**Kick-off: six-rotor parcel drone**

A delivery operator needs a battery-electric six-rotor hexacopter drone to take parcels from its depots to customers beyond road reach. It runs the fleet itself and repairs damage in its own depots. We expect to build 100 a year.

**Load and flight**
- Payload is 5.5 kg, including the operator's stiff plastic delivery box: 420 × 350 × 220 mm outside, with a plain bottom.
- Take-off mass stays within the 25 kg class.
- Endurance is 50 minutes fully loaded, with cruise at 20 m/s.
- Total thrust is at least 1.5 times take-off weight, for gusts.
- A distant pilot flies it and needs to see ahead and below.

**Delivery**
- It lands, leaves the box and departs with nobody present. Goods are packed to survive a fall of 0.4 m.
- A power failure in flight must not let the box go.

**Size**
- With rotors turning, it fits a landing site 2.8 m square.
- It stands no more than 700 mm high.
- For the van, one person packs it down without tools to 1,200 × 1,050 mm.

**Turnaround and repair**
- One person loads it and replaces its energy outdoors, in wind up to 8 m/s, without kneeling under it.
- The flight electronics stay on meanwhile.
- Losing half the electrical supply in flight must still allow a controlled landing.
- Propellers, rotor arms and landing gear are what breaks. Depot staff must be able to exchange them with hand tools.

**Environment**
- It flies in light rain and lands on grass, gravel and paving.

Processes, materials and suppliers are open. Please come back with a layout, a mass budget and a frank list of whatever falls short.

---

**1. What the brief means in newtons and watts**

At 25 kg the weight is 245 N, or 41 N per rotor in hover. I size each rotor for 73 N: 6 × 73 = 438 N, 1.79 times the weight. The box pulls with 5.5 × 9.81 = 54 N. Mass and endurance pull against each other and settle most choices.

**2. Rotor ring: 790 mm propellers at 850 mm radius**

Neighbouring rotors on a six-ring are as far apart as the ring's radius, so the tips clear by 60 mm. The outer circle is 2 × 850 + 790 = 2,490 mm.
- 600 mm propellers lose. Hover power rises roughly with 1/diameter, so they need about 1.3 times the power.
- The 2.8 m site would admit about 890 mm propellers on a 950 mm ring. They would save about a tenth of the power, but the arm outside its hinge grows from 418 to 518 mm, and motor and blades grow too. Mass is already the tightest target.

Each rotor leans 4.5° about its arm, alternately, so that its thrust helps its reaction torque in yaw.

**3. The box rides inside, enters from above and leaves below**

A slung box shows 0.35 × 0.22 m to the wind. At 20 m/s and a drag coefficient near 1, that is about 20 N, or 400 W, and the box gets wet. I put box, batteries and boards in one pod, open under the box, that sits 10° nose-up on the ground and flies level in cruise.

The belly is only 300 mm above the ground, so loading from below would mean kneeling. One large cover opens over box and batteries together. The bay is 356 × 426 mm, with 3 mm around the box, and four corner funnels flare 15 mm to lead it in.

**4. Frame: two decks around the bay**

The bay takes the middle, so no spar can cross it. Two 6061-T6 decks, 1.5 mm above and 1.2 mm below, stand 38 mm apart with tabbed webs bonded between them. Each arm root sits in two split clamps 54 mm apart. At full thrust the inner clamp holds 73 × 508 / 54 = 690 N.

Arms are 30 × 1 mm tube in 7075-T6. At the outer clamp's face, 73 N × 504 mm = 36.8 N m on a section modulus of 639 mm³ gives 58 MPa. Carbon tube would be lighter. I choose aluminium because each tube is sawn from stock, cross-drilled and screwed as well as bonded.

**5. Packing down: arms that fold past one another**

Detachable arms would need a power connector at every joint. Hinges let the motor leads run unbroken through the middle, between two short pivots.

Arms folding in one plane would collide across nose and tail. The fold axes therefore lean 13°, which puts the folded motors about 90 mm above or below the arm plane.
- **Lift:** 73 N × 418 mm = 30.5 N m, about 950 N on each pivot bush.
- **Opening moment:** up to 11.6 N m at the rear left arm, or 960 N at the lock screw's 12 mm lever. A 2 N m hand torque on its M6 thread gives about 1,600 N.
- **Second lock:** a sprung plunger holds the arm both spread and folded.

Fork and knuckle are milled 7075-T6. Pivots are hardened stainless steel.

**6. Rotor drive**

| | Needed | Motor gives |
|---|---|---|
| Hover | 1.4 N m at 2,260 rpm | 1.9 N m continuous |
| 73 N thrust | 2.5 N m at 3,030 rpm | 3 N m peak |

Direct drive avoids a reducer. The wound stator and magnet ring are bought. Base, bell and shaft are ours, running in two sealed 6801 bearings. Under thrust the circlip below them holds the shaft.

Blades are injection-moulded PA6-GF30. At 1,200 a year a mould for each hand is reasonable, and a broken blade changes with its matched partner, without the hub. They pivot 30 mm from the shaft between PTFE and rubber washers, whose friction holds them while folded.

**7. Release: hooks that lock without power**

Doors would have to swing in the space under the belly, and a winch adds mass. Four hooks on two shafts reach under the box, and one servo works both shafts through a double crank and two links.

Shut, the crank rests on a stop 8° past dead centre, so the load holds it there. With 27 N per shaft at the 34 mm toe, each link carries 38 N. Its line passes 2.9 mm from the crank's axis, so opening takes about 0.22 N m. The servo stalls at 3.2 N m.

**8. Supply, cables and sensing**

Four 22.2 V, 20 Ah packs hold 1,776 Wh. Two in series on each side form two 44.4 V strings. Each string has its own power board, and a fused tie joins them, so either string keeps the electronics alive while the other is changed. A rib in each tray admits its pack one way round only.

Speed controllers sit on the lower deck. Their motor leads run inside the arms, and their supply leads are tied to slots in the upper deck. The flight controller stands on gel mounts tuned to 17 and 26 Hz, below the rotors' 38 Hz in hover. Upright that isolates little: 1 / ((38/26)² − 1) = 0.88 of the shake gets through, so softer mounts are needed unless a test shows that the sensors bear it. Two cameras look ahead and down.

**9. Cover and landing gear**

The cover hinges at the front, opens 108° and locks there. I size it for 10 m/s: about 8 N m, or 210 N on the locking pin at 38.5 mm. A quarter-turn latch closes the tail.

Four legs splay 20° onto two lengthwise skids 777 mm apart, which bridge soft ground better than four feet. They have no dampers.

**10. Making 100 a year**

- **Shells, cover, nose:** thermoformed ASA, painted. The tools need draft, and openings are routed afterwards.
- **Decks, webs, hub plates:** laser-cut aluminium, located by tabs and holes.
- **Bay walls:** laser-cut 5052-H32 with one bend each.
- **Clamps, leg sockets, hinges, hubs:** milled aluminium.
- **Motor mounts, bases, bells, shafts:** turned, then milled or ground.
- **Arms, legs, skids:** sawn 7075-T6 tube. Jig-drilled holes set each hinge's roll and each rotor's lean.
- **Trays, guides, most posts, brackets:** PA12 nylon powder, which needs no tools for many small shapes.
- **Hooks, levers, links:** laser-cut 6061-T6, with bores reamed in a jig.
- **Shaft blocks:** acetal, so the hook shafts run dry.
- **Bought:** motor windings and magnets, bearings, packs, speed controllers, servo, radios, cameras, locks and fasteners.

**11. Assembly and service**

1. Fit nuts, speed controllers, leg sockets and bay walls to the lower deck.
2. Add hook shafts and servo, then webs and clamps. Close with the upper deck.
3. Mount boards and radios and lay the looms.
4. Fit the lower shell, then the legs.
5. Build each arm with its motor, slide it into its clamps and tighten.
6. Fit trays, upper shell, hinges, batteries, cover and nose.
7. Fit propellers last, alternating hands.

Blades change with two screws per hub. An outer arm comes off at its two pivots once its leads are unplugged between the decks. Legs and arm roots need the upper shell lifted, and the nose lip is bedded in silicone so that it peels off for this.

**12. Check against the brief**

| Target | Verdict |
|---|---|
| 5.5 kg within 25 kg | **Missed.** The budget is 19.4 kg empty of parcel, but I estimate 20.4 kg with wiring: 25.9 kg at take-off. Of the 20.4 kg, packs take 7.3, motor windings and magnets 1.5, speed controllers 0.4 and all else 11.2 kg. Within the class it carries about 4.6 kg; for 5.5 kg the packs must shed 0.9 kg, plus whatever the wiring for supply from both boards adds |
| 50 min loaded | **Missed in hover:** 1,776 Wh / (51 A × 44.4 V) = 47 min to empty at 25 kg, and less at 25.9 kg. At an average of 2,100 W it is 51 min, with no reserve. To be tested in cruise. Hovering 50 min at 25 kg takes 51 A × 44.4 V × 50/60 h = 1,887 Wh plus a reserve, so packs of at most 7.3 − 0.9 = 6.4 kg must hold over 295 Wh/kg, against 243 now. If none can be bought, does the buyer prefer less load or a shorter flight? |
| Cruise at 20 m/s | To be tested |
| Thrust 1.5 × weight | 1.79 at 25 kg, 1.72 at 25.9 kg; motor torque suffices, thrust to be tested |
| View ahead and below | Met, two cameras |
| Fall up to 0.4 m | Met, 315 mm |
| Delivery with nobody present | To be tested; the 220 mm high box leaves 80 mm under the belly at take-off |
| Box held without power | Met, crank past centre |
| 2.8 m site | Met, 2,490 mm |
| 700 mm high | Met, about 627 mm over the antennas |
| Packed 1,200 × 1,050 mm, no tools | Met, about 1,050 × 924 mm |
| Loading without kneeling | Met, box and packs go in from above |
| Loading in 8 m/s wind | Sized for 10 m/s, to be tested |
| Electronics on during battery change | Met |
| Landing on half the supply | **Missed** if a whole power board fails, as each feeds the three rotors on its side. If only a string fails, to be tested: the other carries 51 A through a plug good for 45 A continuously, so it must land at once. Both boards must feed and signal every speed controller, and feed the pilot's radio and video computer, which now hang on one board each, isolated so that a fault in one spares the other. The pack plugs must carry 51 A × 44.4 V / 39.6 V = 57 A continuously, for hover on a string drained to 3.3 V a cell; all this adds wiring mass |
| Depot repair | Hand tools suffice for the exchange, landing gear as a bonded half. Rotor balance with new blades is to be tested |
| Light rain | To be tested |
| Grass, gravel, paving | To be tested; without dampers, hard landings go straight into the decks, and the sink speed these can take has to be worked out before release |

Two more points stay open. Narrower boxes would slip off the hooks. A sensor in each side wall must therefore keep the rotors from starting out with a delivery unless both find the box close by, but let them start empty for the way home; their reach has to be worked out. The thin lower deck bears a 60 N hand push on a side motor with an estimated margin of only 1.8 against buckling; a push test must confirm it before release, or the deck gets thicker.

Changes still due, none of them in the model that follows yet:
- **Rotors, radio and video computer fed from both boards, stronger plugs:** no release without them.
- **Box sensors:** no release without them.
- **Lighter packs:** hold up release for the full load and flight time.

design.py (build123d, millimetres) builds the pieces and their assembly, and ends with product, the parts list, where each made piece names the folder of its shop programs. Its other words: bodies: what moves as one, the first standing still; joins: how the copies of a body hold; joints: a tree, each at 0 in the pose drawn; stops: copies that meet at the end of a range; loops: pins that close a linkage; followers: pushed along until they touch; springs: their two ends; order: each copy with the way it comes from, and how far; show: about six seconds of the product at work; carries: the load of its use; yearly: how many are made in a year; spec: the ratings, loads, sizes and flows of such a product; drives: what moves each axis; tools: tool points with their payload; balances: it walks, flies, swims or balances; harnesses: wires and cables with their ends, holds and runs, cut to length. Part 1 of 4:

FILE: design.py
"""Six-rotor parcel carrier of the 25 kg class: folding arms and blades, an enclosed bay with a servo release, four packs."""

import functools
import math

from build123d import *


# ---------------------------------------------------------------- skeleton
ARM_Z = 430  # plane of the arms above the floor
ROTOR_R = 850
HINGE_R = 432
ROTOR_CANT = 4.5  # each rotor leans about its arm, so that its thrust helps its torque in yaw
HINGE_ROLL = 13  # the fold axes lean, so that folded arms pass over one another
PROP_D = 790
ARMS = ["right", "rear right", "rear left", "left", "front left", "front right"]
ROLLS = [-HINGE_ROLL, -HINGE_ROLL, 180 - HINGE_ROLL, 180 + HINGE_ROLL, -HINGE_ROLL, 180 - HINGE_ROLL]  # side arms fold aft, the others across nose and tail
TUBE_D, TUBE_WALL = 30, 1
BOND = 0.1  # play for adhesive, on the diameter

# ---------------------------------------------------------------- pod, in its own frame: z = 0 is the seam
POD_Z, POD_PITCH = 466, 10  # nose-up at rest, level in cruise
POD_HALF, POD_NOSE, POD_CREST, POD_TOP, POD_KEEL = 373, -361, -100, 133, 202
POD_TAIL = 381
SPINE_HALF, SPINE_BLEND = 165, 60  # the back stays full over the parcel and falls away beside it
POD_LEAN = 0.0001  # draft: the share by which each half narrows in a millimetre from the seam
SKIN = 1.2
PAINT_T = 0.04
SEAM = 0.25  # half the gap between the shells
BAND_T, BAND_GAP, BAND_ZS, BAND_FRONT, BAND_STEP, BAND_NOTCH = 1, 0.8, (-7, 0, 8, 16), -44, 4, (38, 3.8)  # the lap behind the seam
SEAM_TAPE, SEAM_TAPE_ZS = 1.2, (0.5, 3.5)
SEAM_SCREWS, SEAM_SCREW_Z, WELL_NUT = [(368, -30), (305, 222), (110, 372)], 8.5, 6.2
SKIRT = 8  # trimmed off after forming
BELLY_Z, BELLY_ROUND = 300, 12
RIM_Z, RIM_ROUND, COVER_GAP, GASKET_T, GASKET_W, GASKET_LAP = 60, 3, 3.4, 5, 8, 1.5
BROW_TAPE, BROW_SQUEEZE = (5, 3), 0.9  # foam tape in the front panel's gutter
HATCH = [(150, -305), (250, -262), (268, -205), (318, -165), (322, -40), (298, 100), (215, 160), (195, 235), (140, 310)]
BROW_Y, BROW_R, BROW_GAP, PANEL_L, PANEL_FOOT = -308, 626, 1.2, 296, -325  # the arc between front panel and cover
MOUTH_L, MOUTH_H, MOUTH_Z = 556, 92, -10  # nose recess
MOUTH_LIP, MOUTH_ROOM = 13, 9
MOUTH_FLOOR, MOUTH_BULGE = -255, (-241, 250, 99)  # deep at the ends; centre, half width and depth of the swelling between
CHIN_HALF, CHIN_Z = 180, -152
NOSE_T, NOSE_BOND = 1, 0.2
CAMERA_Z, CAMERA_POD, CAMERA_FRONT, CAMERA_D, CAMERA_L = -118, (20, 13), -334, 16, 30
BELLY_CAMERA_Y, BELLY_POD_D, BELLY_CAMERA_Z = -240, 21, -182
LAMP_AT, LAMP_STEM = (338, -239, -15), 12
BUTTON_AT, BUTTON_D = (70, 378, -28), 16
RANGER_AT, RANGER_PITCH, RANGER_EYE, RANGER_H = (70, 262), 34, 22, 16
ANTENNA_X, ANTENNA_Y, ANTENNA_Z, ANTENNA_D, ANTENNA_H, ANTENNA_HOLE, ANTENNA_FOOT = 185, 50, 131, 36, 39, 18, 13
COVER_SCREWS = [(168, -258, 106), (170, -309, 77)]
COVER_PIVOT, COVER_OPEN = (-329, 51), 108  # open, the cover leans 18 degrees past upright
NECK_X, NECK_T, NECK_R, NECK_W, NECK_LEG = 103, 17.8, 38.5, 9, -72  # swan-neck hinge arm, for 10 m/s of wind on the open cover
EYE_X, SPUR_AT, STOP_RS, STOP_T = 115.2, -76, (44, 51), 5  # its eye, and the spur that meets the post
HINGE_POST_X, HINGE_POST_T, HINGE_POST_YS = 121, 10, (-317, -287)
HINGE_FOOT_X, HINGE_POST_SCREWS = 144, (-307, -262)  # the post's foot is screwed down beside both root clamps, where the deck is stiff
HINGE_FOOT_H, HINGE_HEEL_H, HINGE_ARCH = 26, 12, (20, 10)  # the link cable and its plug pass under the arch
STAY_AT, STAY_BOSS, STAY_INSERT, STAY_DEPTH = 36, 14, 10, 4.3  # an index plunger in the right post drops into the swan neck and locks the cover open
COAX_BAR = (88, -284, 6)
RIM_POSTS, POST_D = [(285, -240), (232, 188)], 11
LATCH_Y, LATCH_TOP, LATCH_BOSS_D, STEM_D, SPINDLE_D, SPINDLE_FLAT, TONGUE_T = 300, 100.5, 16, 8, 6, 2.2, 3
TONGUE_W, TONGUE_LAND, TONGUE_RAMP, LATCH_SEAL, LATCH_SQUEEZE = 18, 0.7, 20, 3, 0.6
LATCH_TURN, KNOB_D, KNOB_T, WING_L, WING_W, WING_H = 90, 17, 3, 24, 8, 7  # the wing points aft when locked, and lies across when open
KEEPER, KEEPER_T, KEEPER_SLOT, KEEPER_SCREWS = (28, 34), 1.5, (8, 15), [(8, 336), (-8, 336)]
KEEPER_Z = RIM_Z - SKIN - KEEPER_T
DETENT = TONGUE_T - TONGUE_LAND - (TONGUE_W - KEEPER_SLOT[0]) / 2 * math.tan(math.radians(TONGUE_RAMP))  # locked, the tongue's crest has clicked so far into the keeper's slot
TONGUE_Z = KEEPER_Z + DETENT - TONGUE_T
LATCH_POST_T, LATCH_POST_YS = 10, (239, 277)
LTE_AT, LTE_HEADING, LTE_ANTENNA = (303, -207), 55, (40, 15, 3)
PULL_AT = (357, -150, 70.5)

# ---------------------------------------------------------------- frame
DECK_T, FLOOR_T, DECK_GAP, WEB_T = 1.5, 1.2, 38, 1.2
FLOOR_Z, ROOF_Z = ARM_Z - DECK_GAP / 2, ARM_Z + DECK_GAP / 2
UNDER_Z, TOP_Z = FLOOR_Z - FLOOR_T, ROOF_Z + DECK_T
LOWER_DECK = [(110, -292), (152, -319), (200, -291), (272, -256), (322, -195), (345, -95), (351, -30), (351, 30), (337, 92), (309, 182), (271, 254), (200, 291), (152, 319), (110, 292)]
UPPER_DECK = [(140, -326), (200, -291), (285, -262), (346, -186), (351, -95), (351, 30), (337, 92), (306, 178), (258, 251), (200, 291), (152, 319), (110, 285)]
PARCEL, PARCEL_Z = (350, 420, 220), 315
BAY_X, BAY_Y = PARCEL[0] / 2 + 3, PARCEL[1] / 2 + 3
GUIDE_L, GUIDE_FLARE, GUIDE_ZS, GUIDE_T, GUIDE_SCREWS = 28, 15, (8, 31), 2.2, [(10, -8), (10, -22)]  # funnels at the bay's corners
WEB_XS, WEB_Y, CROSS_WEB_HALF = (181.5, 275), 216.5, 285
LONG_TABS, CROSS_TABS, TAB_L = (-185, -135, -55, 55, 135, 185), (-255, -155, -60, 60, 155, 255), 16
CLAMP_RS, CLAMP_W, CLAMP_T, CLAMP_BOLT, CLAMP_SLIT = (288, 342), 46, 8, 19, 1.5
ROOT_START, ROOT_HOLE = 281, 3.1
PACK, PACK_X, PACK_Y, PACK_Z = (66, 84, 196), 235, 67, 332
PACK_SOCKET, PACK_PROBE, PACK_GROOVE, FINGER_T, BARB = 168, 150, 132, 3, 2.6
PACK_KEY = (3, 6)  # a rib in the tray lets the pack in only with its sockets outboard
TRAY_WALL, TRAY_PLAY, TRAY_SCREWS = 1.5, 0.5, [(-24, 52), (24, 52)]
BELLY_POSTS, BELLY_POST_AF, BELLY_POST_THREAD = [(220, 0), (-220, 0), (125, 272), (-125, 272)], 6, 10
CLINCH_HOLE, M3_CLEAR, M3_CLOSE, PILOT = 4.2, 3.4, 3.2, 2.3

# ---------------------------------------------------------------- arm hinge: x outward from the pivot, the arm folds toward +y
SOCKET_D = 36
FORK_START, FORK_SEAT, FORK_BACK, FORK_FACE, FORK_END = -74, -27, -30, -24, 30
FORK_GAP, FORK_CHEEK, FORK_HALF, FORK_WALL, FORK_SIDE, FORK_BOSS, FORK_ROUND, BOSS_D = 19.1, 24, 29, -22.5, -27.5, -30.5, 8, 14
FORK_PIN, KNUCKLE_PIN = -35, 30  # two screws in each socket clock the tube while its adhesive cures, and back the bond up
KNUCKLE_R, KNUCKLE_TAIL, KNUCKLE_GAP, KNUCKLE_BLOCK, KNUCKLE_SEAT, KNUCKLE_END = 16, -12, 12.6, 9, 10, 41
KNUCKLE_WALL, KNUCKLE_ROUND, LEAD_WAY, LEAD_WAY_END = -7, 5, 25, 5.5
FOLD = math.degrees(2 * math.atan(-FORK_FACE / (SOCKET_D / 2)))  # the socket meets the fork's corner
PIVOT_D, PIVOT_THREAD, PIVOT_HEAD, PIVOT_TIP, PIVOT_TOP, PIVOT_KEY, BUSH_D = 5.97, 8, 11, 13, 41, 5, 8
LOCK_X, LOCK_L, LOCK_OUT = -12, 20, 11
CATCH_X, CATCH_PIN, CATCH_SEAT, CATCH_DEPTH, CATCH_THREAD, CATCH_TRAVEL = -11.5, 5, 5.3, 6, 8, 5  # the plunger locks it spread or folded

# ---------------------------------------------------------------- motor and propeller: z from the arm's axis
MOUNT_START, MOUNT_COLLAR, MOUNT_END, MOUNT_NOSE, NOSE_D = -100, -50, 22, 36, 21
MOUNT_FLAT, MOUNT_FLAT_FROM, MOUNT_PIN, MOUNT_SEAT = 11, -38, -92, 7.2
SPIGOT_D, SPIGOT_BORE = TUBE_D - 2 * TUBE_WALL - BOND, 24
MOUNT_BORES = [(16, 33), (20, -24), (SPIGOT_BORE, -40)]  # diameter and end
LEAD_BUSH = (7.6, 4)  # bore and length
MOTOR_D, MOTOR_PCD, SPOKES = 94, 36, 8
BEARING = (12, 21, 5)  # 6801
SPACER_L, WAVE_GAP, SHAFT_SLIP = 8, 1, 0.02  # the shaft slides through both inner rings; a wave washer preloads them while the retaining compound cures
LIP_Z = MOUNT_FLAT + 2 * BEARING[2] + SPACER_L
BELL_FOOT = LIP_Z + WAVE_GAP
BASE_WEB, BASE_FLOOR, BASE_FOOT, BASE_BARREL, BASE_LIP, BASE_RING = 14, 17, 44, 26, 18, 1.5
STATOR_BORE, STATOR_D, STATOR_Z, STATOR_H, SLOTS, POLES = 66, 86, 20, 10, 36, 42
YOKE_BORE, YOKE_TOP = 91, 32
BELL_LIP, BELL_BOSS, BELL_ROOF, BELL_TOP, BELL_SPOKES = 30.5, 31.5, 33.2, 36, 6
BELL_NECK, BELL_HUB, BELL_HOLLOW = 14.6, 31, 88
SHAFT_FOOT, SHAFT_HEAD, SHAFT_BORE, SHAFT_PRESS = 8.5, 15, 7, 0.03
HUB_PCD, HUB_T, HUB_POST, HUB_STOP, HUB_BORE, HUB_PILOT, HUB_END, M3_HEAD_ROOM = 23, 5, 9.96, 16, 13, 2.2, 10, 6.2
BLADE_R, ROOT_W, ROOT_T, BLADE_BUSH = 30, 24, 8, (12, 10)
WASHER_T, FRICTION_T, ROOT_PINCH = 2, 3, 0.5  # each bushed root lies on a PTFE washer; the plate squeezes a rubber one onto it, PTFE face down
HUB_TOP = BELL_TOP + HUB_T
BLADE_Z = HUB_TOP + WASHER_T + ROOT_T / 2
PLATE_Z, PLATE_T = HUB_TOP + WASHER_T + ROOT_T + FRICTION_T - ROOT_PINCH, 2.5
BLADE_FOLD = 180 - math.degrees(math.asin((ROOT_W + HUB_STOP) / 2 / BLADE_R))  # the neck meets the hub's middle post
# span from the pivot, width, thickness, pitch angle
BLADE = [(24, ROOT_W, ROOT_T, 0), (34, 25, 6.8, 4), (48, 30, 5.8, 12), (66, 37, 5.2, 18), (90, 43, 4.6, 21), (120, 46, 4.3, 19), (160, 45, 4, 16), (205, 41, 3.5, 14), (250, 35, 3, 12), (295, 28, 2.5, 10), (335, 21, 2, 9), (355, 17, 1.7, 8), (PROP_D / 2 - BLADE_R, 12, 1.5, 8)]
FLUTES, FLUTE_W, FLUTE_END, FLUTE_SLOPE = [(6.5, 7.4), (11, 0), (6.5, -7.4)], 2.6, 44, 2
BLADE_EDGE = 1

# ---------------------------------------------------------------- legs
LEG_X, LEG_Y, LEG_SPLAY, LEG_AFT = 248, 244, 20, 16.5  # on the lower deck; the lean and its bearing
LEG_D, LEG_WALL, SHIN_D, SHIN_BORE, SHIN_LAP = 18, 2, 14, 14.25, 40
LEG_IN, FRONT_THIGH, REAR_THIGH = 32, 240, 375
FRONT_SHIN_WALL = 1.5
SOCKET_T, SOCKET_SCREW, SOCKET_SPIGOTS = 22, 19, (24, 16)  # a spigot in each deck takes the landing's shear off the screws
LEG_PLUG, LEG_NOSE, LEG_SEAT, M4_CLEAR, M4_HEAD_ROOM = (13.9, 10), 2, 37, 4.5, 8  # the plug's nose leads each leg into its socket, and one screw draws it home
SKID_Z, SKID_FROM, SKID_TO = 9, -260, 322
SHIN_END = round((FLOOR_Z - SKID_Z) / math.cos(math.radians(LEG_SPLAY))) - 10
STUB_AT = (-282, -227, 246)

# ---------------------------------------------------------------- cargo release
RAIL_T, RAIL_BEND, RAIL_FLANGE, RAIL_FOOT, END_FOOT = 1.2, 1.5, 19, 304, 328
RAIL_SCREW, RAIL_SCREW_YS, END_SCREW_XS = 12, (-170, -80, 80, 170), (-150, 0, 150)
SHAFT_X, SHAFT_Z, SHAFT_D, SHAFT_FROM, SHAFT_TO, SHAFT_LEAD = 189, 345, 8, -158, 225, 1
HOOK_YS, HOOK_T, HOOK_TOE, HOOK_HUB, HOOK_BORE, CROSS_PIN = (-140, 170), 6, 34, 16, 8.1, 2.5
BLOCK_T, BLOCK_SCREW, BLOCK_BORE = 10, 11, 8.2
TIE_BUSH, TIE_EAR, SERVO_WINDOW = 10, 10, (-34, 328, 34, 394)  # the rear wall ties the shafts together against the push of the links
BLOCK_YS = (HOOK_YS[0] - 8.3, HOOK_YS[1] + 8.3)
LEVER_R, LEVER_SHUT, CRANK_R, CRANK_TURN, LINK_Y, LINK_T, LINK_EYE = 28, 30, 19, 128, 222, 5, 4.1
TOE_RISE = 0.3  # passing centre, the toes lift the parcel so far; it is drawn at that height
CRANK_OVER, HORN_W = 8, 8  # shut, the parcel's weight holds the crank on its stop, so far past centre
LEVER_X, SERVO_Z = SHAFT_X + LEVER_R * math.sin(math.radians(LEVER_SHUT)), SHAFT_Z + LEVER_R * math.cos(math.radians(LEVER_SHUT))
HORN_TOP, SERVO_EARS = 18.4, [(x, y) for x in (-34.85, 14.65) for y in (-5, 5)]  # standard 40 x 20 servo
SERVO_Y, BRACKET_T = LINK_Y + 6 + HORN_TOP, 6
BRACKET_SCREWS = [(x, y) for x in (-12, 12) for y in (256, 276)]
SENSORS = [(CRANK_R, SERVO_Z), (-20, 338)]  # crank on its stop; parcel aboard

# ---------------------------------------------------------------- electrics
ESC, ESC_PITCH, ESC_SEAT, ESC_SIDE_X, ESC_X, ESC_Y = (62, 30, 18), 32, 12.5, 220, 53, 248
POWER_BOARD, POWER_X, POWER_Y, POWER_HOLES, STANDOFF = (66, 130), 312, -122, (54, 80), 8
PILOT_BOARD, PILOT_Y, PILOT_HOLES, DAMPER_H = (104, 52), -294, (94, 42), 8
CAP, CAP_HOLES, CAP_WALL, BOARD_T, BOARD_CORNER = (46, 50, 9), (38, 42), 1.5, 1.6, 3
WIRE_PADS, WIRE_PITCH, WIRE_HOLE = [(-9, 15, 90), (9, 29, -90), (-7, -37, 0)], 14, 4.4  # rear pack, front pack, bus tie: first pad and the way to the second
POWER_Z, PILOT_Z = ROOF_Z + STANDOFF, TOP_Z + DAMPER_H
RECEIVER, RECEIVER_X, RECEIVER_Y = (34, 28, 12), 92, -297
MODULE, MODULE_X, MODULE_Y = (64, 44, 20), 228, -152
COAX_D, CLIP_RISE = 1.8, 6
LEAD_POST, LEAD_POST_AT, LEAD_TIE_Z = (9, 14, 72), (282, -41), 69
DROP_HOLE, FEED_HOLE, GROMMET_HOLE = (305, 130), (228, -196), 14
# cable ties on the right side: x, y, heading
TIES = {
    "front window": (134, -235, 0), "front": (196, -243, -5), "front corner": (272, -247, 12), "side": (299, -6, -50),
    "rear": (132, 226, -8), "quarter": (247, 205, -45), "flank": (286, 126, -72), "rear board": (316, 30, -85),
    "front board": (258, -203, 30), "bus": (180, -224, 5), "bus middle": (42, -224, 0),
    "link": (238, -228, 28), "signal": (156, -273, 20), "aux side": (342, -40, 90), "aux": (334, 44, 98),
}
UNDER_TIES = {"corner": (230, 205, 140), "tail": (104, 262, 160), "cheek": (186, -250, 35), "nose": (66, -272, 5)}

UP, DOWN = (Align.CENTER, Align.CENTER, Align.MIN), (Align.CENTER, Align.CENTER, Align.MAX)
FLIP, TO_X, TO_Y = Rot(180, 0, 0), Rot(0, 90, 0), Rot(-90, 0, 0)  # turn a piece's z down, along x, along y
SIDES = (1, -1)
POD = Pos(0, 0, POD_Z) * Rot(-POD_PITCH, 0, 0)
LEVEL = POD.inverse()
RAYS = [Pos(0, 0, ARM_Z) * Rot(0, 0, 60 * k) for k in range(6)]
HINGES = [ray * Pos(HINGE_R, 0, 0) * Rot(roll, 0, 0) for ray, roll in zip(RAYS, ROLLS)]
MOTORS = [ray * Pos(ROTOR_R, 0, 0) * Rot(ROTOR_CANT * (-1) ** k, 0, 0) for k, ray in enumerate(RAYS)]
ROTORS = [motor * Rot(0, 0, 90) for motor in MOTORS]
BLADE_PIVOTS = [Rot(0, 0, turn) * Pos(BLADE_R, 0, 0) for turn in (0, 180)]
CLAMPS = [ray * Pos(r, 0, 0) for ray in RAYS for r in CLAMP_RS]
SOCKETS = [Pos(s * LEG_X, y, FLOOR_Z) * Rot(0, 0, 90 - s * (90 - LEG_AFT)) for s in SIDES for y in (-LEG_Y, LEG_Y)]
LEGS = [socket * Rot(0, 180 - LEG_SPLAY, 0) for socket in SOCKETS]  # z runs down the leg
FEET = [(leg * Pos(0, 0, (FLOOR_Z - SKID_Z) / math.cos(math.radians(LEG_SPLAY)))).position for leg in LEGS]
SOCKET_LEAN = DECK_GAP * math.tan(math.radians(LEG_SPLAY))
PACKS = [Pos(s * PACK_X, e * PACK_Y, PACK_Z) * Rot(0, 0, 90 - 90 * s) for s in SIDES for e in SIDES]
TRAYS = [Pos(s * PACK_X, e * PACK_Y, PACK_Z) * Rot(0, 0, 90 - 90 * e) for s in SIDES for e in SIDES]
ESCS = [Pos(x, y, FLOOR_Z) * Rot(0, 0, 180 * (x < 0)) for x, y in [(ESC_SIDE_X, 0), (ESC_X, ESC_Y), (-ESC_X, ESC_Y), (-ESC_SIDE_X, 0), (-ESC_X, -ESC_Y), (ESC_X, -ESC_Y)]]
POWER_BOARDS = [Pos(s * POWER_X, POWER_Y, POWER_Z) for s in SIDES]
RECEIVERS = [Pos(s * RECEIVER_X, RECEIVER_Y, TOP_Z) * Rot(0, 0, 90) for s in SIDES]
MODULES = [Pos(s * MODULE_X, MODULE_Y, TOP_Z) for s in SIDES]
UNIT_EARS = [place * Pos(e * (size[0] / 2 + 5), 0, 0) for places, size in ((RECEIVERS, RECEIVER), (MODULES, MODULE)) for place in places for e in SIDES]
GUIDES = [Rot(0, 0, turn) * Pos(s * BAY_X, BAY_Y, TOP_Z) for s in SIDES for turn in (0, 180)]
# sockets of the bought units: z points out of the mouth, y runs along the pins
PACK_PORT, ESC_PORT = Pos(PACK[0] / 2, 0, PACK_SOCKET) * TO_X, Pos(ESC[0] / 2, 0, 12) * TO_X
PROBE_PORT, PHASE_PITCH = Pos(PACK[0] / 2, 0, PACK_PROBE) * TO_X, 7
CAMERA_PORT, RANGER_PORT = Pos(0, 0, -CAMERA_L) * FLIP, Pos(0, 0, RANGER_H)
RECEIVER_PORTS = [Pos(x, 0, RECEIVER[2]) * Rot(0, 0, 90) for x in (-9, 7)]
MODULE_PORTS = {s: [Pos(s * 22, 0, MODULE[2]), Pos(-s * 10, -8, MODULE[2]) * Rot(0, 0, 90), Pos(-s * 10, 11, MODULE[2])] for s in SIDES}
SERVO = Plane((0, SERVO_Y, SERVO_Z), x_dir=(0, 0, 1), z_dir=(0, -1, 0)).location


# ================================================================ features


def polar(r, angle):
    return r * math.cos(math.radians(angle)), r * math.sin(math.radians(angle))


def corners(pitch_x, pitch_y):
    return [(s * pitch_x / 2, e * pitch_y / 2) for s in SIDES for e in SIDES]


def both_sides(half):
    """An outline from its right half."""
    return half + [(-x, y) for x, y in half[::-1]]


def point(place, x=0, y=0, z=0):
    return list((place * Pos(x, y, z)).position)


def way(place, x=0, y=0, z=1):
    return list((place * Pos(x, y, z)).position - place.position)


def outline(points, mode=Mode.ADD):
    """A polygon, laid anticlockwise."""
    area = sum(a[0] * b[1] - a[1] * b[0] for a, b in zip(points, points[1:] + points[:1]))
    return Polygon(*(points if area > 0 else points[::-1]), align=None, mode=mode)


def holes(places, d, depth):
    with Locations(*places):
        Cylinder(d / 2, depth, align=DOWN, mode=Mode.SUBTRACT)


def tapped(places, d, pitch, depth):
    """Blind threads, drilled three pitches deeper."""
    holes(places, d, depth)
    holes(places, d - pitch, depth + 3 * pitch)


def lead_ins(places, d, size=0.5):
    with Locations(*places):
        Cone(d / 2, d / 2 + size, size, align=DOWN, mode=Mode.SUBTRACT)


def mouths(thickness):
    """Both ends of a bore along z."""
    return [Pos(0, 0, thickness), FLIP]


def pierce(places, d):
    with Locations(*[tuple(p[:2]) for p in places]):
        Circle(d / 2, mode=Mode.SUBTRACT)


def windows(spans, radius):
    for x0, y0, x1, y1 in spans:
        with Locations(((x0 + x1) / 2, (y0 + y1) / 2)):
            RectangleRounded(abs(x1 - x0), abs(y1 - y0), radius, mode=Mode.SUBTRACT)


def turned(profile):
    """A body of revolution about z from (radius, z) corners."""
    with BuildPart() as body:
        with BuildSketch(Plane.XZ):
            outline(profile)
        revolve(axis=Axis.Z)
    return body.part


def sleeve(outside, bore, start, end):
    return turned([(bore / 2, start), (outside / 2, start), (outside / 2, end), (bore / 2, end)])


def spoke_windows(inner, outer, count, spoke, start):
    with BuildSketch() as gaps:
        Circle(outer)
        Circle(inner, mode=Mode.SUBTRACT)
        with PolarLocations(outer / 2 + 2, count, start):
            Rectangle(outer, spoke, mode=Mode.SUBTRACT)
        fillet(gaps.vertices(), 2.3)
    return gaps.sketch


# ================================================================ pod


def pod_quarter(x, aft, upper):
    """Length, height and fullness (2 is an ellipse) of a quarter of the pod's lengthwise section at x."""
    taper = lambda n: max(1 - (abs(x) / POD_HALF) ** n, 1e-9) ** (1 / 2.2)
    flank = min(max((abs(x) - SPINE_HALF) / SPINE_BLEND, 0), 1)
    length = (POD_TAIL - POD_CREST) * taper(2.8) if aft else (POD_CREST - POD_NOSE) * taper(3)
    height = POD_TOP * taper(3.9) if upper else POD_KEEL * taper(3)
    back = 2.9 - 1.1 * flank**2 * (3 - 2 * flank)
    return length, height, (back if upper else 2.6) if aft else 2.2


def pod_row(x, angles):
    """Points (y from the crest, z) round that section; 0 degrees is the tail."""
    row = []
    for c, s in (polar(1, a) for a in angles):
        length, height, n = pod_quarter(x, c > 0, s > 0)
        r = (abs(c) ** n + abs(s) ** n) ** (-1 / n)
        row.append((length * r * c, height * r * s))
    return row


def drafted(x, y, z, side):
    return Vector(x * (1 - POD_LEAN * z * side), POD_CREST + y * (1 - POD_LEAN * z * side), z)


def pod_field(p):
    """Negative inside the pod."""
    lean = 1 - POD_LEAN * abs(p.Z)
    length, height, n = pod_quarter(p.X / lean, p.Y > POD_CREST, p.Z > 0)
    return abs((p.Y - POD_CREST) / lean / length) ** n + abs(p.Z / height) ** n - 1


def skin_normal(p):
    steps = [Vector(0.01, 0, 0), Vector(0, 0.01, 0), Vector(0, 0, 0.01)]
    return Vector([pod_field(p + d) - pod_field(p - d) for d in steps]).normalized()


def skin_point(start, along):
    """Where a line from inside meets the skin."""
    near, far = Vector(start), Vector(start) + Vector(along).normalized() * 600
    for _ in range(24):
        middle = (near + far) / 2
        near, far = (middle, far) if pod_field(middle) < 0 else (near, middle)
    return near


def on_skin(x, y, z):
    """The place on the skin next to a point, with z pointing out."""
    p = skin_point((0, POD_CREST, 0), (x, y - POD_CREST, z))
    return Plane(p, z_dir=skin_normal(p)).location


@functools.cache
def pod_half(side, inset=0):
    """The pod above (1) or below (-1) its seam, with a skirt past the seam."""
    sections = []
    for station in range(25):
        x = POD_HALF * math.sin(math.radians(88.5 * station / 24))
        row = pod_row(x, [side * 7.5 * k for k in range(25)])
        arch = [drafted(x, y, z, side) for y, z in row]
        inward = [(skin_normal(p) if station < 24 else Vector(1, 0, 0)) * -inset for p in arch]
        arch = [p + step for p, step in zip(arch, inward)]
        foot = [arch[-1], *(drafted(x, row[k][0], -side * SKIRT, side) + inward[k] for k in (-1, 0)), arch[0]]
        sections.append(Wire([Edge.make_spline(arch, parameters=list(range(25))), *(Edge.make_line(a, b) for a, b in zip(foot, foot[1:]))]))
    right = Solid.make_loft(sections)
    return right + right.mirror(Plane.YZ)


@functools.cache
def pod_nose(inset=0):
    """The pod's front, in one surface across the seam."""
    sections = []
    for x in range(-324, 325, 18):
        heights = [z for _, z in pod_row(x, [180 + 7.5 * k for k in range(-9, 10)])]
        arch = [skin_point((x, POD_CREST, z), (0, -1, 0)) for z in heights]
        arch = [p - (skin_normal(p) if abs(x) < 324 else Vector(0, -1.5, 0)) * inset for p in arch]
        sections.append(Wire([Edge.make_spline(arch, parameters=list(range(19))), Edge.make_line(arch[-1], arch[0])]))
    return Solid.make_loft(sections)


COVER_SEATS = [on_skin(s * x, y, z) for s in SIDES for x, y, z in COVER_SCREWS]
LAMP_SEATS = [on_skin(s * LAMP_AT[0], *LAMP_AT[1:]) for s in SIDES]
BUTTON_SEAT = on_skin(*BUTTON_AT)
SEAM_SEATS = [on_skin(s * x, y, SEAM_SCREW_Z) for s in SIDES for x, y in SEAM_SCREWS]
SHAFT_EXITS = [POD * Pos(skin_point(point(LEVEL, s * SHAFT_X, 0, SHAFT_Z), way(LEVEL, 0, 1, 0))) for s in SIDES]  # the hook shafts draw out aft for service
COAX_ENTRY = Pos(-240, -222, 380)
# round holes of the lower shell: place (z points out of the hole), diameter, depth
SHELL_HOLES = [
    *[(LEVEL * RAYS[k] * Pos(400, 0, 0) * TO_X, SOCKET_D + 2, 55) for k in (0, 3, 4, 5)],
    *[(LEVEL * leg * Pos(0, 0, 90), LEG_D + 2, 85) for leg in LEGS],
    *[(seat * Pos(0, 0, 2), LAMP_STEM + 0.5, 6) for seat in LAMP_SEATS],
    *[(LEVEL * Pos(place.position) * Pos(0, 25, 0) * TO_Y, SHAFT_D + 3, 50) for place in SHAFT_EXITS],
    (BUTTON_SEAT * Pos(0, 0, 2), BUTTON_D + 0.25, 6),
    (Pos(0, BELLY_CAMERA_Y, -190) * FLIP, BELLY_POD_D + 0.25, 25),
    (LEVEL * COAX_ENTRY * Pos(0, 0, -50) * FLIP, 10, 30),
    *[(LEVEL * Pos(x, y, BELLY_Z - 1) * FLIP, M3_CLEAR, 4) for x, y in BELLY_POSTS + [(RANGER_AT[0] + s * RANGER_PITCH / 2, RANGER_AT[1]) for s in SIDES]],
    (LEVEL * Pos(*RANGER_AT, BELLY_Z - 1) * FLIP, RANGER_EYE, 4),
]
LEDGE_SCREWS = [(s * x, y) for s in SIDES for x, y in RIM_POSTS] + KEEPER_SCREWS
RIM_HOLES = [*[(Pos(x, y, RIM_Z + 1), M3_CLEAR, 4) for x, y in LEDGE_SCREWS], *[(seat * Pos(0, 0, 2), M3_CLEAR, 6) for seat in SEAM_SEATS]]
BAND_HOLES = [(seat, WELL_NUT, 7) for seat in SEAM_SEATS]
COVER_HOLES = [
    *[(Pos(s * ANTENNA_X, ANTENNA_Y, 140), ANTENNA_HOLE, 30) for s in SIDES],
    (Pos(0, LATCH_Y, 110), LATCH_BOSS_D + 0.25, 30),
    *[(seat * Pos(0, 0, 2), 4.5, 6) for seat in COVER_SEATS],
]


def mouth(more):
    """The nose recess seen from the front, with a margin."""
    with BuildSketch() as oval:
        with Locations((0, MOUTH_Z)):
            SlotOverall(MOUTH_L + 2 * more, MOUTH_H + 2 * more)
    return oval.sketch


def camera_eye(more):
    with BuildSketch() as eye:
        with Locations((0, CAMERA_Z)):
            Ellipse(CAMERA_POD[0] + more, CAMERA_POD[1] + more)
    return eye.sketch


def belly_opening():
    with BuildSketch() as opening:
        for y, size in [(-3, (2 * BAY_X + 8, 2 * BAY_Y + 8)), *((y, (2 * SHAFT_X + 50, 22)) for y in HOOK_YS)]:
            with Locations((0, point(LEVEL, 0, y, BELLY_Z)[1])):
                Rectangle(*size)
        fillet(opening.vertices(), 8)
    return opening.sketch


@functools.cache
def lower_body(inset):
    with BuildPart() as body:
        add(pod_half(-1, inset))
        split(bisect_by=Plane(LEVEL * Pos(0, 0, BELLY_Z + inset)))
        fillet(body.faces().filter_by(GeomType.PLANE).sort_by(Axis.Z)[0].edges(), BELLY_ROUND - inset)
    return body.part


@functools.cache
def upper_body(inset):
    with BuildPart() as body:
        add(pod_half(1, inset))
        split(bisect_by=Plane.XY.offset(RIM_Z - inset), keep=Keep.BOTTOM)
        fillet(body.faces().filter_by(GeomType.PLANE).sort_by(Axis.Z)[-1].edges(), RIM_ROUND - inset)
    return body.part


def shelled(outer, inner, z, side):
    """The wall between two bodies, above (1) or below (-1) a rim at z."""
    faces = [body.split(Plane((0, 0, z), z_dir=(0, 0, side))).faces() for body in (outer, inner)]
    cuts = [min(each.filter_by(GeomType.PLANE), key=lambda face: abs(face.center().Z - z)) for each in faces]
    rim = Face(cuts[0].outer_wire(), [cuts[1].outer_wire()])
    return Solid(Shell([rim, *(face for each in faces for face in each if face not in cuts)]))


def make_lower_shell():
    with BuildPart() as shell:
        add(shelled(lower_body(0), lower_body(SKIN), -SEAM, -1))
        extrude(Plane.XY.offset(-POD_KEEL) * belly_opening(), POD_KEEL / 2, mode=Mode.SUBTRACT)
        extrude(Plane.XZ.offset(250) * mouth(MOUTH_ROOM), 150, mode=Mode.SUBTRACT)
        extrude(Plane.XZ.offset(280) * camera_eye(0.15), 70, mode=Mode.SUBTRACT)
        add([place * sleeve(d, 0, -depth, 0) for place, d, depth in SHELL_HOLES], mode=Mode.SUBTRACT)
    return shell.part


def hatch():
    with BuildSketch() as opening:
        outline(both_sides(HATCH))
        fillet(opening.vertices(), 25)
        with Locations(*[(s * (NECK_X + 7), -305) for s in SIDES]):
            RectangleRounded(NECK_T + 11, 42, 3.5)  # the hinge arms rise through these
    return opening.sketch


def make_upper_shell():
    with BuildPart() as shell:
        add(shelled(upper_body(0), upper_body(SKIN), SEAM, 1))
        extrude(Plane.XY.offset(RIM_Z - 3) * hatch(), 5, mode=Mode.SUBTRACT)
        extrude(Plane.XZ.offset(250) * mouth(MOUTH_ROOM), 150, mode=Mode.SUBTRACT)
        extrude(Plane.XZ.offset(-260) * arm_notches(), -130, mode=Mode.SUBTRACT)
        add([place * sleeve(d, 0, -depth, 0) for place, d, depth in RIM_HOLES], mode=Mode.SUBTRACT)
    return shell.part


def arm_notches():
    """The rear arms leave the upper shell through notches that are open to the seam."""
    x, _, z = point(LEVEL * RAYS[1], 389)
    with BuildSketch() as notches:
        with Locations((x, z - 15), (-x, z - 15)):
            RectangleRounded(40, 70, 19)
    return notches.sketch


BAND_NOTCHES = [Pos(*point(LEVEL * RAYS[k], 387)[:2], BAND_NOTCH[1]) * Rot(0, 0, 60 * k) for k in (1, 2)]


def girth(z, inset, angles):
    """Points inside the skin at a height near the seam. Below it, the upper half's draft runs on."""
    row = [skin_point((0, 0, max(z, 0)), (*polar(1, a), 0)) for a in angles]
    row = [p * (1 - POD_LEAN * min(z, 0)) - skin_normal(p) * inset for p in row]
    return [Vector(p.X, p.Y, z) for p in row]


def seam_strip(inset, thickness, heights):
    """A strip inside the skin, round flanks and tail."""
    sections = []
    for z in heights:
        outer, inner = (girth(z, depth, range(BAND_FRONT, 181 - BAND_FRONT, BAND_STEP)) for depth in (inset, inset + thickness))
        curves = [Edge.make_spline(row, parameters=list(range(len(row)))) for row in (outer, inner[::-1])]
        sections.append(Wire([curves[0], Edge.make_line(outer[-1], inner[-1]), curves[1], Edge.make_line(inner[0], outer[0])]))
    return Solid.make_loft(sections)


def make_seam_band():
    """Bonded into the lower shell with polyurethane. The upper shell laps over it, on foam tape, and is screwed to it."""
    with BuildPart() as band:
        add(seam_strip(SKIN + BAND_GAP, BAND_T, BAND_ZS))
        with Locations(*BAND_NOTCHES):
            Box(20, BAND_NOTCH[0], 20, align=UP, mode=Mode.SUBTRACT)
        add([place * sleeve(d, 0, -depth, 0) for place, d, depth in BAND_HOLES], mode=Mode.SUBTRACT)
    return band.part


def make_seam_tape():
    return seam_strip(SKIN + BAND_GAP - SEAM_TAPE, SEAM_TAPE, SEAM_TAPE_ZS)


def crown(gap):
    """The skin above the rim, from which cover and front panel are cut."""
    return shelled(pod_half(1, 0), pod_half(1, SKIN), RIM_Z + gap, 1)


def make_top_cover():
    with BuildPart() as cover:
        add(crown(COVER_GAP))
        holes([(0, BROW_Y - BROW_R, 150)], 2 * BROW_R, 100)
        for place, d, depth in COVER_HOLES:
            holes([place], d, depth)
    return cover.part


def brow_band(start, end, top, bottom):
    """A strip along the brow: from and to behind the cover's edge, from and to under the skin."""
    with BuildPart() as band:
        with BuildSketch(Plane.XY.offset(RIM_Z + BOND)):
            with Locations((0, BROW_Y - BROW_R)):
                Circle(BROW_R + end)
                Circle(BROW_R + start, mode=Mode.SUBTRACT)
            Rectangle(PANEL_L, 800, mode=Mode.INTERSECT)
        extrude(amount=50)
        add(pod_half(1, top), mode=Mode.INTERSECT)
        add(pod_half(1, bottom), mode=Mode.SUBTRACT)
    return band.part


GUTTER = SKIN + BROW_TAPE[1] - BROW_SQUEEZE  # its floor under the skin


def make_brow_tape():
    return brow_band(0.5, 0.5 + BROW_TAPE[0], GUTTER - BROW_TAPE[1], GUTTER)


def make_front_panel():
    gutter = [brow_band(-BROW_GAP - 2.4, -BROW_GAP - 0.8, SKIN / 2, GUTTER + SKIN / 2), brow_band(-BROW_GAP - 3.2, BROW_TAPE[0] + 1, GUTTER, GUTTER + SKIN)]
    with BuildPart() as panel:
        add(crown(BOND))
        add(pod_half(1, SKIN / 2) & Pos(0, PANEL_FOOT - 20, RIM_Z + BOND) * Box(PANEL_L + 2, 40, 1.5, align=UP, mode=Mode.PRIVATE))  # its foot is bonded to the ledge
        with Locations((0, BROW_Y - BROW_R, 100)):
            Cylinder(BROW_R - BROW_GAP, 100, mode=Mode.INTERSECT)
        Box(PANEL_L, 800, 300, mode=Mode.INTERSECT)  # blunt tips
        for strip in gutter:  # leads rain from the brow to both sides
            add(strip)
    return panel.part


def make_cover_gasket():
    with BuildPart() as gasket:
        with BuildSketch():
            for inset, mode in ((-GASKET_LAP, Mode.ADD), (GASKET_W - GASKET_LAP, Mode.SUBTRACT)):
                rim = [skin_point((0, 0, RIM_Z + COVER_GAP), (*polar(1, a), 0)) - Vector(*polar(inset, a)) for a in range(-90, 270, 3)]
                with BuildLine():
                    Spline(*[(p.X, p.Y) for p in rim], periodic=True)
                make_face(mode=mode)
            with Locations((0, POD_NOSE)):
                Rectangle(PANEL_L + 0.2, 120, mode=Mode.SUBTRACT)  # the brow tape takes over here
        extrude(amount=GASKET_T)
    return gasket.part


def fairing_outline():
    arm_x, _, arm_z = point(LEVEL * RAYS[5], 380)
    with BuildSketch() as face:
        add(mouth(MOUTH_LIP))
        with Locations((0, CHIN_Z / 2)):
            Rectangle(2 * CHIN_HALF, -CHIN_Z)
        fillet(face.vertices().group_by(Axis.Y)[0], 20)
        pierce([(s * (arm_x + 4), arm_z - 9) for s in SIDES], 70)
        add(camera_eye(0.5), mode=Mode.SUBTRACT)
    return face.sketch


def recess(more):
    """The hollow of the nose: a drafted oval whose floor swells forward in the middle."""
    with BuildPart() as hollow:
        loft([Plane.XZ.offset(370) * mouth(more + 2), Plane.XZ.offset(-MOUTH_FLOOR - more) * mouth(more - 6)])
        with BuildSketch():
            with Locations((0, MOUTH_BULGE[0])):
                Ellipse(MOUTH_BULGE[1] - more, MOUTH_BULGE[2] - more)
        extrude(amount=80, both=True, mode=Mode.SUBTRACT)
        fillet([edge for edge in hollow.edges() if edge.bounding_box().min.Y > POD_NOSE], 4 + more)
    return hollow.part


def recessed_nose(inset):
    with BuildPart() as nose:
        add(pod_nose(inset - NOSE_T - NOSE_BOND))
        add(recess(inset), mode=Mode.SUBTRACT)
        fillet([edge for face in nose.faces() for wire in face.inner_wires() for edge in wire.edges()], 3 - inset)
    return nose.part


def make_nose_fairing():
    """Lip, hollow and chin in one. It is bonded to the lower shell; on the upper one its lip is bedded in silicone, which peels off for service."""
    with BuildPart() as fairing:
        extrude(Plane.XZ.offset(245) * fairing_outline(), 150)
        add(recessed_nose(0), mode=Mode.INTERSECT)
        add(recessed_nose(NOSE_T), mode=Mode.SUBTRACT)
    return fairing.part


def make_camera_pod():
    with BuildPart() as pod:
        with BuildSketch():
            Ellipse(*CAMERA_POD)
        extrude(amount=-38)
        chamfer(pod.edges().group_by(Axis.Z)[-1], 2)
        holes([(0, 0, 0)], CAMERA_D + 0.2, 38)
        lead_ins([(0, 0, 0)], CAMERA_D + 0.2, 1.5)
        holes([Pos(s * 13.5, 0, -38) * FLIP for s in SIDES], 8, 35)
    return pod.part


def make_belly_camera_pod():
    r, bore = BELLY_POD_D / 2, CAMERA_D / 2 + 0.1
    return turned([(bore, -0.5), (bore + 0.5, 0), (r - 1, 0), (r, -1), (r, -24), (bore, -24)])


def hinge_point(r, angle):
    """About the cover's pivot, in y and z."""
    return COVER_PIVOT[0] + polar(r, angle)[0], COVER_PIVOT[1] + polar(r, angle)[1]


def hinge_points(angle, places):
    """Along and across a ray from that pivot."""
    return [tuple(point(Pos(*COVER_PIVOT) * Rot(0, 0, angle), *place)[:2]) for place in places]


@functools.cache
def make_right_hinge_arm():
    with BuildPart() as arm:
        with BuildSketch(Plane.XY.offset(RIM_Z + GASKET_T + 0.5)):  # a beam round the post to both screws
            outline([(NECK_X, -299), (EYE_X - 0.8, -299), (EYE_X - 0.8, -281), (134, -280), (163, -270), (163, -315), (176, -315), (176, -250), (160, -250), (NECK_X, -267)])
        extrude(amount=60)
        add(pod_half(1, SKIN + 12), mode=Mode.SUBTRACT)
        with BuildSketch(Plane.YZ.offset(NECK_X)):
            with Locations(COVER_PIVOT):
                Circle(NECK_R + NECK_W / 2)
                Circle(NECK_R - NECK_W / 2, mode=Mode.SUBTRACT)
            outline([COVER_PIVOT, *(hinge_point(60, a) for a in (NECK_LEG, -10, 66))], Mode.INTERSECT)
            outline([*hinge_points(NECK_LEG, [(17, -2.4), (0, -3.5), (0, 3.5), (NECK_R, 5.5)]), *hinge_points(SPUR_AT, [(NECK_R, 0), (STOP_RS[1], 0), (STOP_RS[1], -STOP_T), (NECK_R, -STOP_T)])])
            with Locations(hinge_point(NECK_R, STAY_AT - COVER_OPEN)):
                Circle(5)
            with Locations(COVER_PIVOT):
                Circle(4.5)
                Circle(2.1, mode=Mode.SUBTRACT)
        extrude(amount=NECK_T)
        holes([Pos(EYE_X, *COVER_PIVOT) * TO_X], 10, NECK_T)  # room for the pivot screw's head
        holes([Pos(NECK_X + NECK_T, *hinge_point(NECK_R, STAY_AT - COVER_OPEN)) * TO_X], CATCH_SEAT + 0.2, CATCH_TRAVEL)
        add(pod_half(1, SKIN + 0.05), mode=Mode.INTERSECT)
        holes(COVER_SEATS[:2], 5, 11)
    return arm.part


def make_left_hinge_arm():
    with BuildPart() as arm:
        mirror(make_right_hinge_arm(), Plane.YZ)
    return arm.part


@functools.cache
def hinge_post():
    foot = [tuple(point(LEVEL, 0, y, TOP_Z)[1:]) for y in HINGE_POST_YS]
    toe, instep, heel = *HINGE_POST_YS, HINGE_POST_SCREWS[1] + 6
    sole = LEVEL * Pos(HINGE_FOOT_X - HINGE_POST_T / 2, 0, TOP_Z) * Plane.YZ.location
    lug = hinge_points(SPUR_AT + COVER_OPEN, [(STOP_RS[0], 0), (STOP_RS[1], 0), (STOP_RS[1], STOP_T), (STOP_RS[0], STOP_T)])
    y, z = COVER_PIVOT
    with BuildPart() as post:
        with BuildSketch(Plane.YZ.offset(HINGE_POST_X)):
            outline([*foot, (y + 42, z - 10), (y + 45, z + 18), *lug[1:], (y + 29, z + 4), (y - 1, z + 4), (y - 4, z + 1), (y - 4, z - 4), (y + 8, z - 12), (y + 12, -30)])
            outline([(y + 15, z - 8), (y + 35, z - 8), (y + 41, -25), (y + 19, -25)], Mode.SUBTRACT)
        extrude(amount=HINGE_POST_T)
        with BuildSketch(Plane.YZ.offset(HINGE_POST_X)):
            outline(lug)
        extrude(amount=EYE_X - HINGE_POST_X)
        with BuildSketch(sole):
            outline([(toe, 0), (instep, 0), (instep, HINGE_FOOT_H), (toe, HINGE_FOOT_H)])
        extrude(amount=HINGE_POST_X - sole.position.X)
        with BuildSketch(sole):
            outline([(toe, 0), (heel, 0), (heel, HINGE_HEEL_H), (instep, HINGE_FOOT_H), (toe, HINGE_FOOT_H)])
            with Locations((instep + HINGE_ARCH[0] / 2, 0)):
                RectangleRounded(HINGE_ARCH[0], 2 * HINGE_ARCH[1], 4, mode=Mode.SUBTRACT)
        extrude(amount=HINGE_POST_T)
        with Locations((HINGE_POST_X, *COAX_BAR[1:])):  # the antenna's cable is tied to this bar
            Box(HINGE_POST_X - COAX_BAR[0] + 5, 5, 6, align=(Align.MAX, Align.MAX, Align.CENTER))
        holes([Pos(HINGE_POST_X + HINGE_POST_T, y, z) * TO_X], 4, HINGE_POST_T)
        holes([LEVEL * Pos(HINGE_FOOT_X, y, TOP_Z) * FLIP for y in HINGE_POST_SCREWS], PILOT, 10)
    return post.part


STAY = Pos(HINGE_POST_X + HINGE_POST_T, *hinge_point(NECK_R, STAY_AT)) * TO_X


def make_right_hinge_post():
    with BuildPart() as post:
        add(hinge_post())
        with Locations(STAY):
            Cylinder(STAY_BOSS / 2, HINGE_POST_T, align=DOWN)
        holes([STAY], STAY_INSERT, HINGE_POST_T)
    return post.part


def make_left_hinge_post():
    with BuildPart() as post:
        mirror(hinge_post(), Plane.YZ)
    return post.part


RIM_SEATS = [point(POD, x, y, RIM_Z - SKIN) for x, y in RIM_POSTS]


def rim_post(seat):
    """Stands on the upper deck and carries the upper shell's sloping ledge."""
    top = Pos(0, 0, seat[2] - TOP_Z) * Rot(-POD_PITCH, 0, 0)
    with BuildPart() as post:
        Cone(POST_D / 2 + 1.5, POST_D / 2 - 0.5, seat[2] - TOP_Z + 2, align=UP)
        split(bisect_by=Plane(top), keep=Keep.BOTTOM)
        holes([top, FLIP], PILOT, 10)
    return post.part


def make_front_rim_post():
    return rim_post(RIM_SEATS[0])


def make_rear_rim_post():
    return rim_post(RIM_SEATS[1])


@functools.cache
def make_right_antenna_base():
    top = Pos(ANTENNA_X, ANTENNA_Y, ANTENNA_Z)
    with BuildPart() as base:
        with Locations(top):
            Cylinder(ANTENNA_D / 2, 16, align=DOWN)
        add(pod_half(1, -NOSE_BOND), mode=Mode.SUBTRACT)
        with Locations(top):
            Cylinder(ANTENNA_HOLE / 2 - 0.15, ANTENNA_FOOT, align=DOWN)
        holes([top], 12.3, ANTENNA_FOOT)
    return base.part


def make_left_antenna_base():
    with BuildPart() as base:
        mirror(make_right_antenna_base(), Plane.YZ)
    return base.part


def make_latch_boss():
    foot, edge = TONGUE_Z + TONGUE_T + 0.1, TONGUE_W / 2
    with BuildPart() as boss:
        with Locations((0, LATCH_Y, 80)):
            Cone(9, 18, 28, align=UP)
        add(pod_half(1, SKIN + 0.05), mode=Mode.INTERSECT)  # collar, bonded under the cover
        with Locations((0, LATCH_Y, LATCH_TOP)):
            Cylinder(LATCH_BOSS_D / 2, LATCH_TOP - foot, align=DOWN)
        with BuildSketch(Plane((0, LATCH_Y, foot))):
            outline([(edge + 4, edge), (edge + 4, 2), (-2, -edge - 4), (-edge - 3, -edge - 4), (-edge - 3, -edge), (-4, edge)])
        extrude(amount=4)
        with BuildSketch(Plane((0, LATCH_Y, foot))):  # the tongue's stops, locked and open
            outline([(edge, 3), (edge + 4, 3), (edge + 4, edge), (edge, edge)])
            outline([(-3, -edge), (-3, -edge - 4), (-edge - 3, -edge - 4), (-edge - 3, -edge)])
        extrude(amount=-TONGUE_T - 1)
        holes([(0, LATCH_Y, LATCH_TOP)], STEM_D + 0.3, 50)
        lead_ins([(0, LATCH_Y, LATCH_TOP)], STEM_D + 0.3)
    return boss.part


SPINDLE_L = LATCH_TOP + LATCH_SEAL - LATCH_SQUEEZE - TONGUE_Z

SPINDLE = [(0, 0.1), (SPINDLE_D / 2 - 0.3, 0.1), (SPINDLE_D / 2, 0.4), (SPINDLE_D / 2, TONGUE_T), (STEM_D / 2, TONGUE_T), (STEM_D / 2, SPINDLE_L), (KNOB_D / 2, SPINDLE_L), (KNOB_D / 2, SPINDLE_L + KNOB_T), (0, SPINDLE_L + KNOB_T)]


def make_latch_spindle():
    with BuildPart() as spindle:
        add(turned(SPINDLE))
        with Locations((SPINDLE_FLAT + 2, 0, 0)):
            Box(4, 8, TONGUE_T, align=UP, mode=Mode.SUBTRACT)  # the flat drives the tongue
        with BuildSketch(Plane.XY.offset(SPINDLE_L)) as wing:
            outline(both_sides([(WING_W / 2 - 1, -WING_L / 2), (WING_W / 2, 0), (1.2, WING_L / 2)]))
            fillet(wing.vertices(), 1)
        extrude(amount=WING_H)
        tapped([Pos(0, 0, 0.1) * FLIP], 3, 0.5, 7)
    return spindle.part


def make_latch_tongue():
    with BuildPart() as tongue:
        with BuildSketch():
            with Locations((0, 8.5)):
                SlotCenterToCenter(12, TONGUE_W, rotation=90)
            Circle(SPINDLE_D / 2 + 0.1, mode=Mode.SUBTRACT)
            with Locations((SPINDLE_FLAT + 1.1, 0)):
                Rectangle(2, 6)
        extrude(amount=TONGUE_T)
        with BuildSketch(Plane.XZ):  # ramps draw the cover onto its gasket
            run, rise = polar(8, TONGUE_RAMP)
            outline(both_sides([(TONGUE_W / 2, 0), (TONGUE_W / 2, TONGUE_LAND), (TONGUE_W / 2 - run, TONGUE_LAND + rise)]))
        extrude(amount=30, both=True, mode=Mode.INTERSECT)
    return tongue.part


def make_latch_keeper():
    with BuildPart() as keeper:
        with BuildSketch():
            with Locations((0, HATCH[-1][1] + KEEPER[1] / 2)):
                RectangleRounded(*KEEPER, 3)
            with Locations((0, HATCH[-1][1])):
                RectangleRounded(KEEPER_SLOT[0], 2 * KEEPER_SLOT[1], 1.5, mode=Mode.SUBTRACT)
            pierce(KEEPER_SCREWS, M3_CLOSE)
        extrude(amount=KEEPER_T)
    return keeper.part


LATCH_POST_FEET = [Pos(0, y, z) * turn for z, turn in ((FLOOR_Z, FLIP), (ROOF_Z, Pos())) for y in LATCH_POST_YS]


def make_latch_post():
    """Screwed between both decks, it carries the keeper and the upper shell's tail."""
    front, back, middle = LATCH_POST_YS[0] - 6, LATCH_POST_YS[1] + 10, KEEPER_SCREWS[0][1]
    head = [tuple(point(POD, 0, middle + y, KEEPER_Z + z)[1:]) for y, z in ((8, -11), (8, 0), (-10, 0), (-10, -11))]
    with BuildPart() as post:
        with BuildSketch(Plane.YZ):
            outline([(front, ROOF_Z), (front, FLOOR_Z), (back, FLOOR_Z), *head, (back + 20, ROOF_Z)])
            windows([(front + 11, FLOOR_Z + 6, back - 15, ROOF_Z - 6)], 8)
            pierce([(back + 7, ARM_Z + 4)], 18)
        extrude(amount=LATCH_POST_T / 2, both=True)
        with BuildSketch(Plane.YZ):
            outline(head)
        extrude(amount=KEEPER[0] / 2, both=True)
        holes([*LATCH_POST_FEET, *(POD * Pos(x, y, KEEPER_Z) for x, y in KEEPER_SCREWS)], PILOT, 9.5)
    return post.part


def make_cover_pull():
    with BuildPart() as pull:
        with BuildSketch(Plane.XZ.offset(-PULL_AT[1])):
            with Locations((PULL_AT[0] - 6, PULL_AT[2])):
                SlotCenterToCenter(12, 11)
            pierce([(PULL_AT[0], PULL_AT[2])], 6)
        extrude(amount=4, both=True)
        add(pod_half(1, -BOND), mode=Mode.SUBTRACT)
    return pull.part


# ================================================================ frame


def tie_places(ties):
    return [Pos(s * x, y) * Rot(0, 0, 90 - s * (90 - heading)) for s in SIDES for x, y, heading in ties.values()]


def deck_blank(half, ties):
    """What both decks have: the outline, the bay, slots for the webs' tabs and for cable ties."""
    with BuildSketch() as deck:
        outline(both_sides(half))
        fillet(deck.vertices(), 10)
        RectangleRounded(2 * BAY_X, 2 * BAY_Y, 4, mode=Mode.SUBTRACT)
        with Locations(*[(s * x, y) for s in SIDES for x in WEB_XS for y in LONG_TABS]):
            Rectangle(WEB_T + 0.2, TAB_L + 0.2, mode=Mode.SUBTRACT)
        with Locations(*[(x, e * WEB_Y) for e in SIDES for x in CROSS_TABS]):
            Rectangle(TAB_L + 0.2, WEB_T + 0.2, mode=Mode.SUBTRACT)
        with Locations(*[place * Pos(0, e * 4) for place in tie_places(ties) for e in SIDES]):
            SlotOverall(6, 2, mode=Mode.SUBTRACT)
        pierce([(s * x, y) for s in SIDES for x, y in (DROP_HOLE, FEED_HOLE)], GROMMET_HOLE)
    return deck.sketch


def mirrored(spans):
    return [(s * x0, y0, s * x1, y1) for s in SIDES for x0, y0, x1, y1 in spans]


CLAMP_BOLTS = [clamp * Pos(0, s * CLAMP_BOLT, 0) for s in (-1, 1) for clamp in CLAMPS]  # the closed sides, then the slit sides
RAIL_SCREWS = [(s * (BAY_X + RAIL_SCREW), y) for s in SIDES for y in RAIL_SCREW_YS] + [(x, e * (BAY_Y + RAIL_SCREW)) for e in SIDES for x in END_SCREW_XS]
ESC_SCREWS = [point(esc, s * ESC_PITCH / 2)[:2] for esc in ESCS for s in SIDES]
TRAY_FIXINGS = [point(tray, x, y)[:2] for tray in TRAYS for x, y in TRAY_SCREWS]
STANDOFFS = [point(board, x, y)[:2] for board in POWER_BOARDS for x, y in corners(*POWER_HOLES)]
DAMPERS = [(x, PILOT_Y + y) for x, y in corners(*PILOT_HOLES)]
POST_FEET = [(s * x, y) for s in SIDES for x, y, *_ in (*RIM_SEATS, LEAD_POST_AT)] + [(s * HINGE_FOOT_X, y) for s in SIDES for y in HINGE_POST_SCREWS]
POST_FEET += [(s * (BAY_X + x), e * (BAY_Y + y)) for s in SIDES for e in SIDES for x, y in GUIDE_SCREWS]
DECK_NUTS = TRAY_FIXINGS + DAMPERS + [point(ear)[:2] for ear in UNIT_EARS]
TRAY_X, TRAY_Y = (PACK[k] / 2 + TRAY_PLAY + TRAY_WALL for k in (0, 1))


def make_lower_deck():
    with BuildPart() as deck:
        with BuildSketch():
            add(deck_blank(LOWER_DECK, UNDER_TIES))
            with Locations(*corners(2 * PACK_X, 2 * PACK_Y)):
                RectangleRounded(2 * TRAY_X + 1, 2 * TRAY_Y + 1, 5, mode=Mode.SUBTRACT)
            windows(mirrored([(202, -180, 264, -126), (202, 126, 264, 186), (286, -150, 318, -105), (92, -282, 120, -228), (284, -204, 310, -162)]), 10)  # the flanks stay whole beside the side arms, whose moment they bear
            pierce([point(bolt) for bolt in CLAMP_BOLTS] + RAIL_SCREWS + ESC_SCREWS, CLINCH_HOLE)
            pierce([point(socket, s * SOCKET_SCREW) for socket in SOCKETS for s in SIDES] + BRACKET_SCREWS + [(0, y) for y in LATCH_POST_YS], M3_CLEAR)
            pierce([point(socket) for socket in SOCKETS], SOCKET_SPIGOTS[0] + BOND)
            pierce(BELLY_POSTS, 3)
        extrude(amount=FLOOR_T)
    return deck.part


def make_upper_deck():
    with BuildPart() as deck:
        with BuildSketch():
            add(deck_blank(UPPER_DECK, TIES))
            windows(mirrored([(PACK_X - TRAY_X - 0.5, -PACK_Y - TRAY_Y - 2, PACK_X + TRAY_X + 0.5, PACK_Y + TRAY_Y + 2)]), 5)
            windows(mirrored([(24, e * (ESC_Y - 16), 112, e * (ESC_Y + 16)) for e in SIDES] + [(192, 132, 250, 178), (292, -152, 332, -64), (201, -174, 255, -134), (290, 54, 320, 112), (286, -208, 314, -174)]) + [(-38, PILOT_Y - 20, 38, PILOT_Y + 18)], 10)
            windows(mirrored([(PACK_X - 13, -PACK_Y - TRAY_Y - 5, PACK_X + 13, PACK_Y + TRAY_Y + 5)]), 2)  # the trays' fingers spring back here
            pierce([point(socket, -SOCKET_LEAN) for socket in SOCKETS], SOCKET_SPIGOTS[1] + BOND)
            pierce(BRACKET_SCREWS, 8)  # for the driver
            pierce(DECK_NUTS + STANDOFFS, CLINCH_HOLE)
            pierce([point(place) for place in CLAMP_BOLTS + CLAMPS[::2]] + POST_FEET + [(0, y) for y in LATCH_POST_YS], M3_CLEAR)
            pierce([point(socket, s * SOCKET_SCREW - SOCKET_LEAN) for socket in SOCKETS for s in SIDES], M3_CLEAR)
        extrude(amount=DECK_T)
    return deck.part
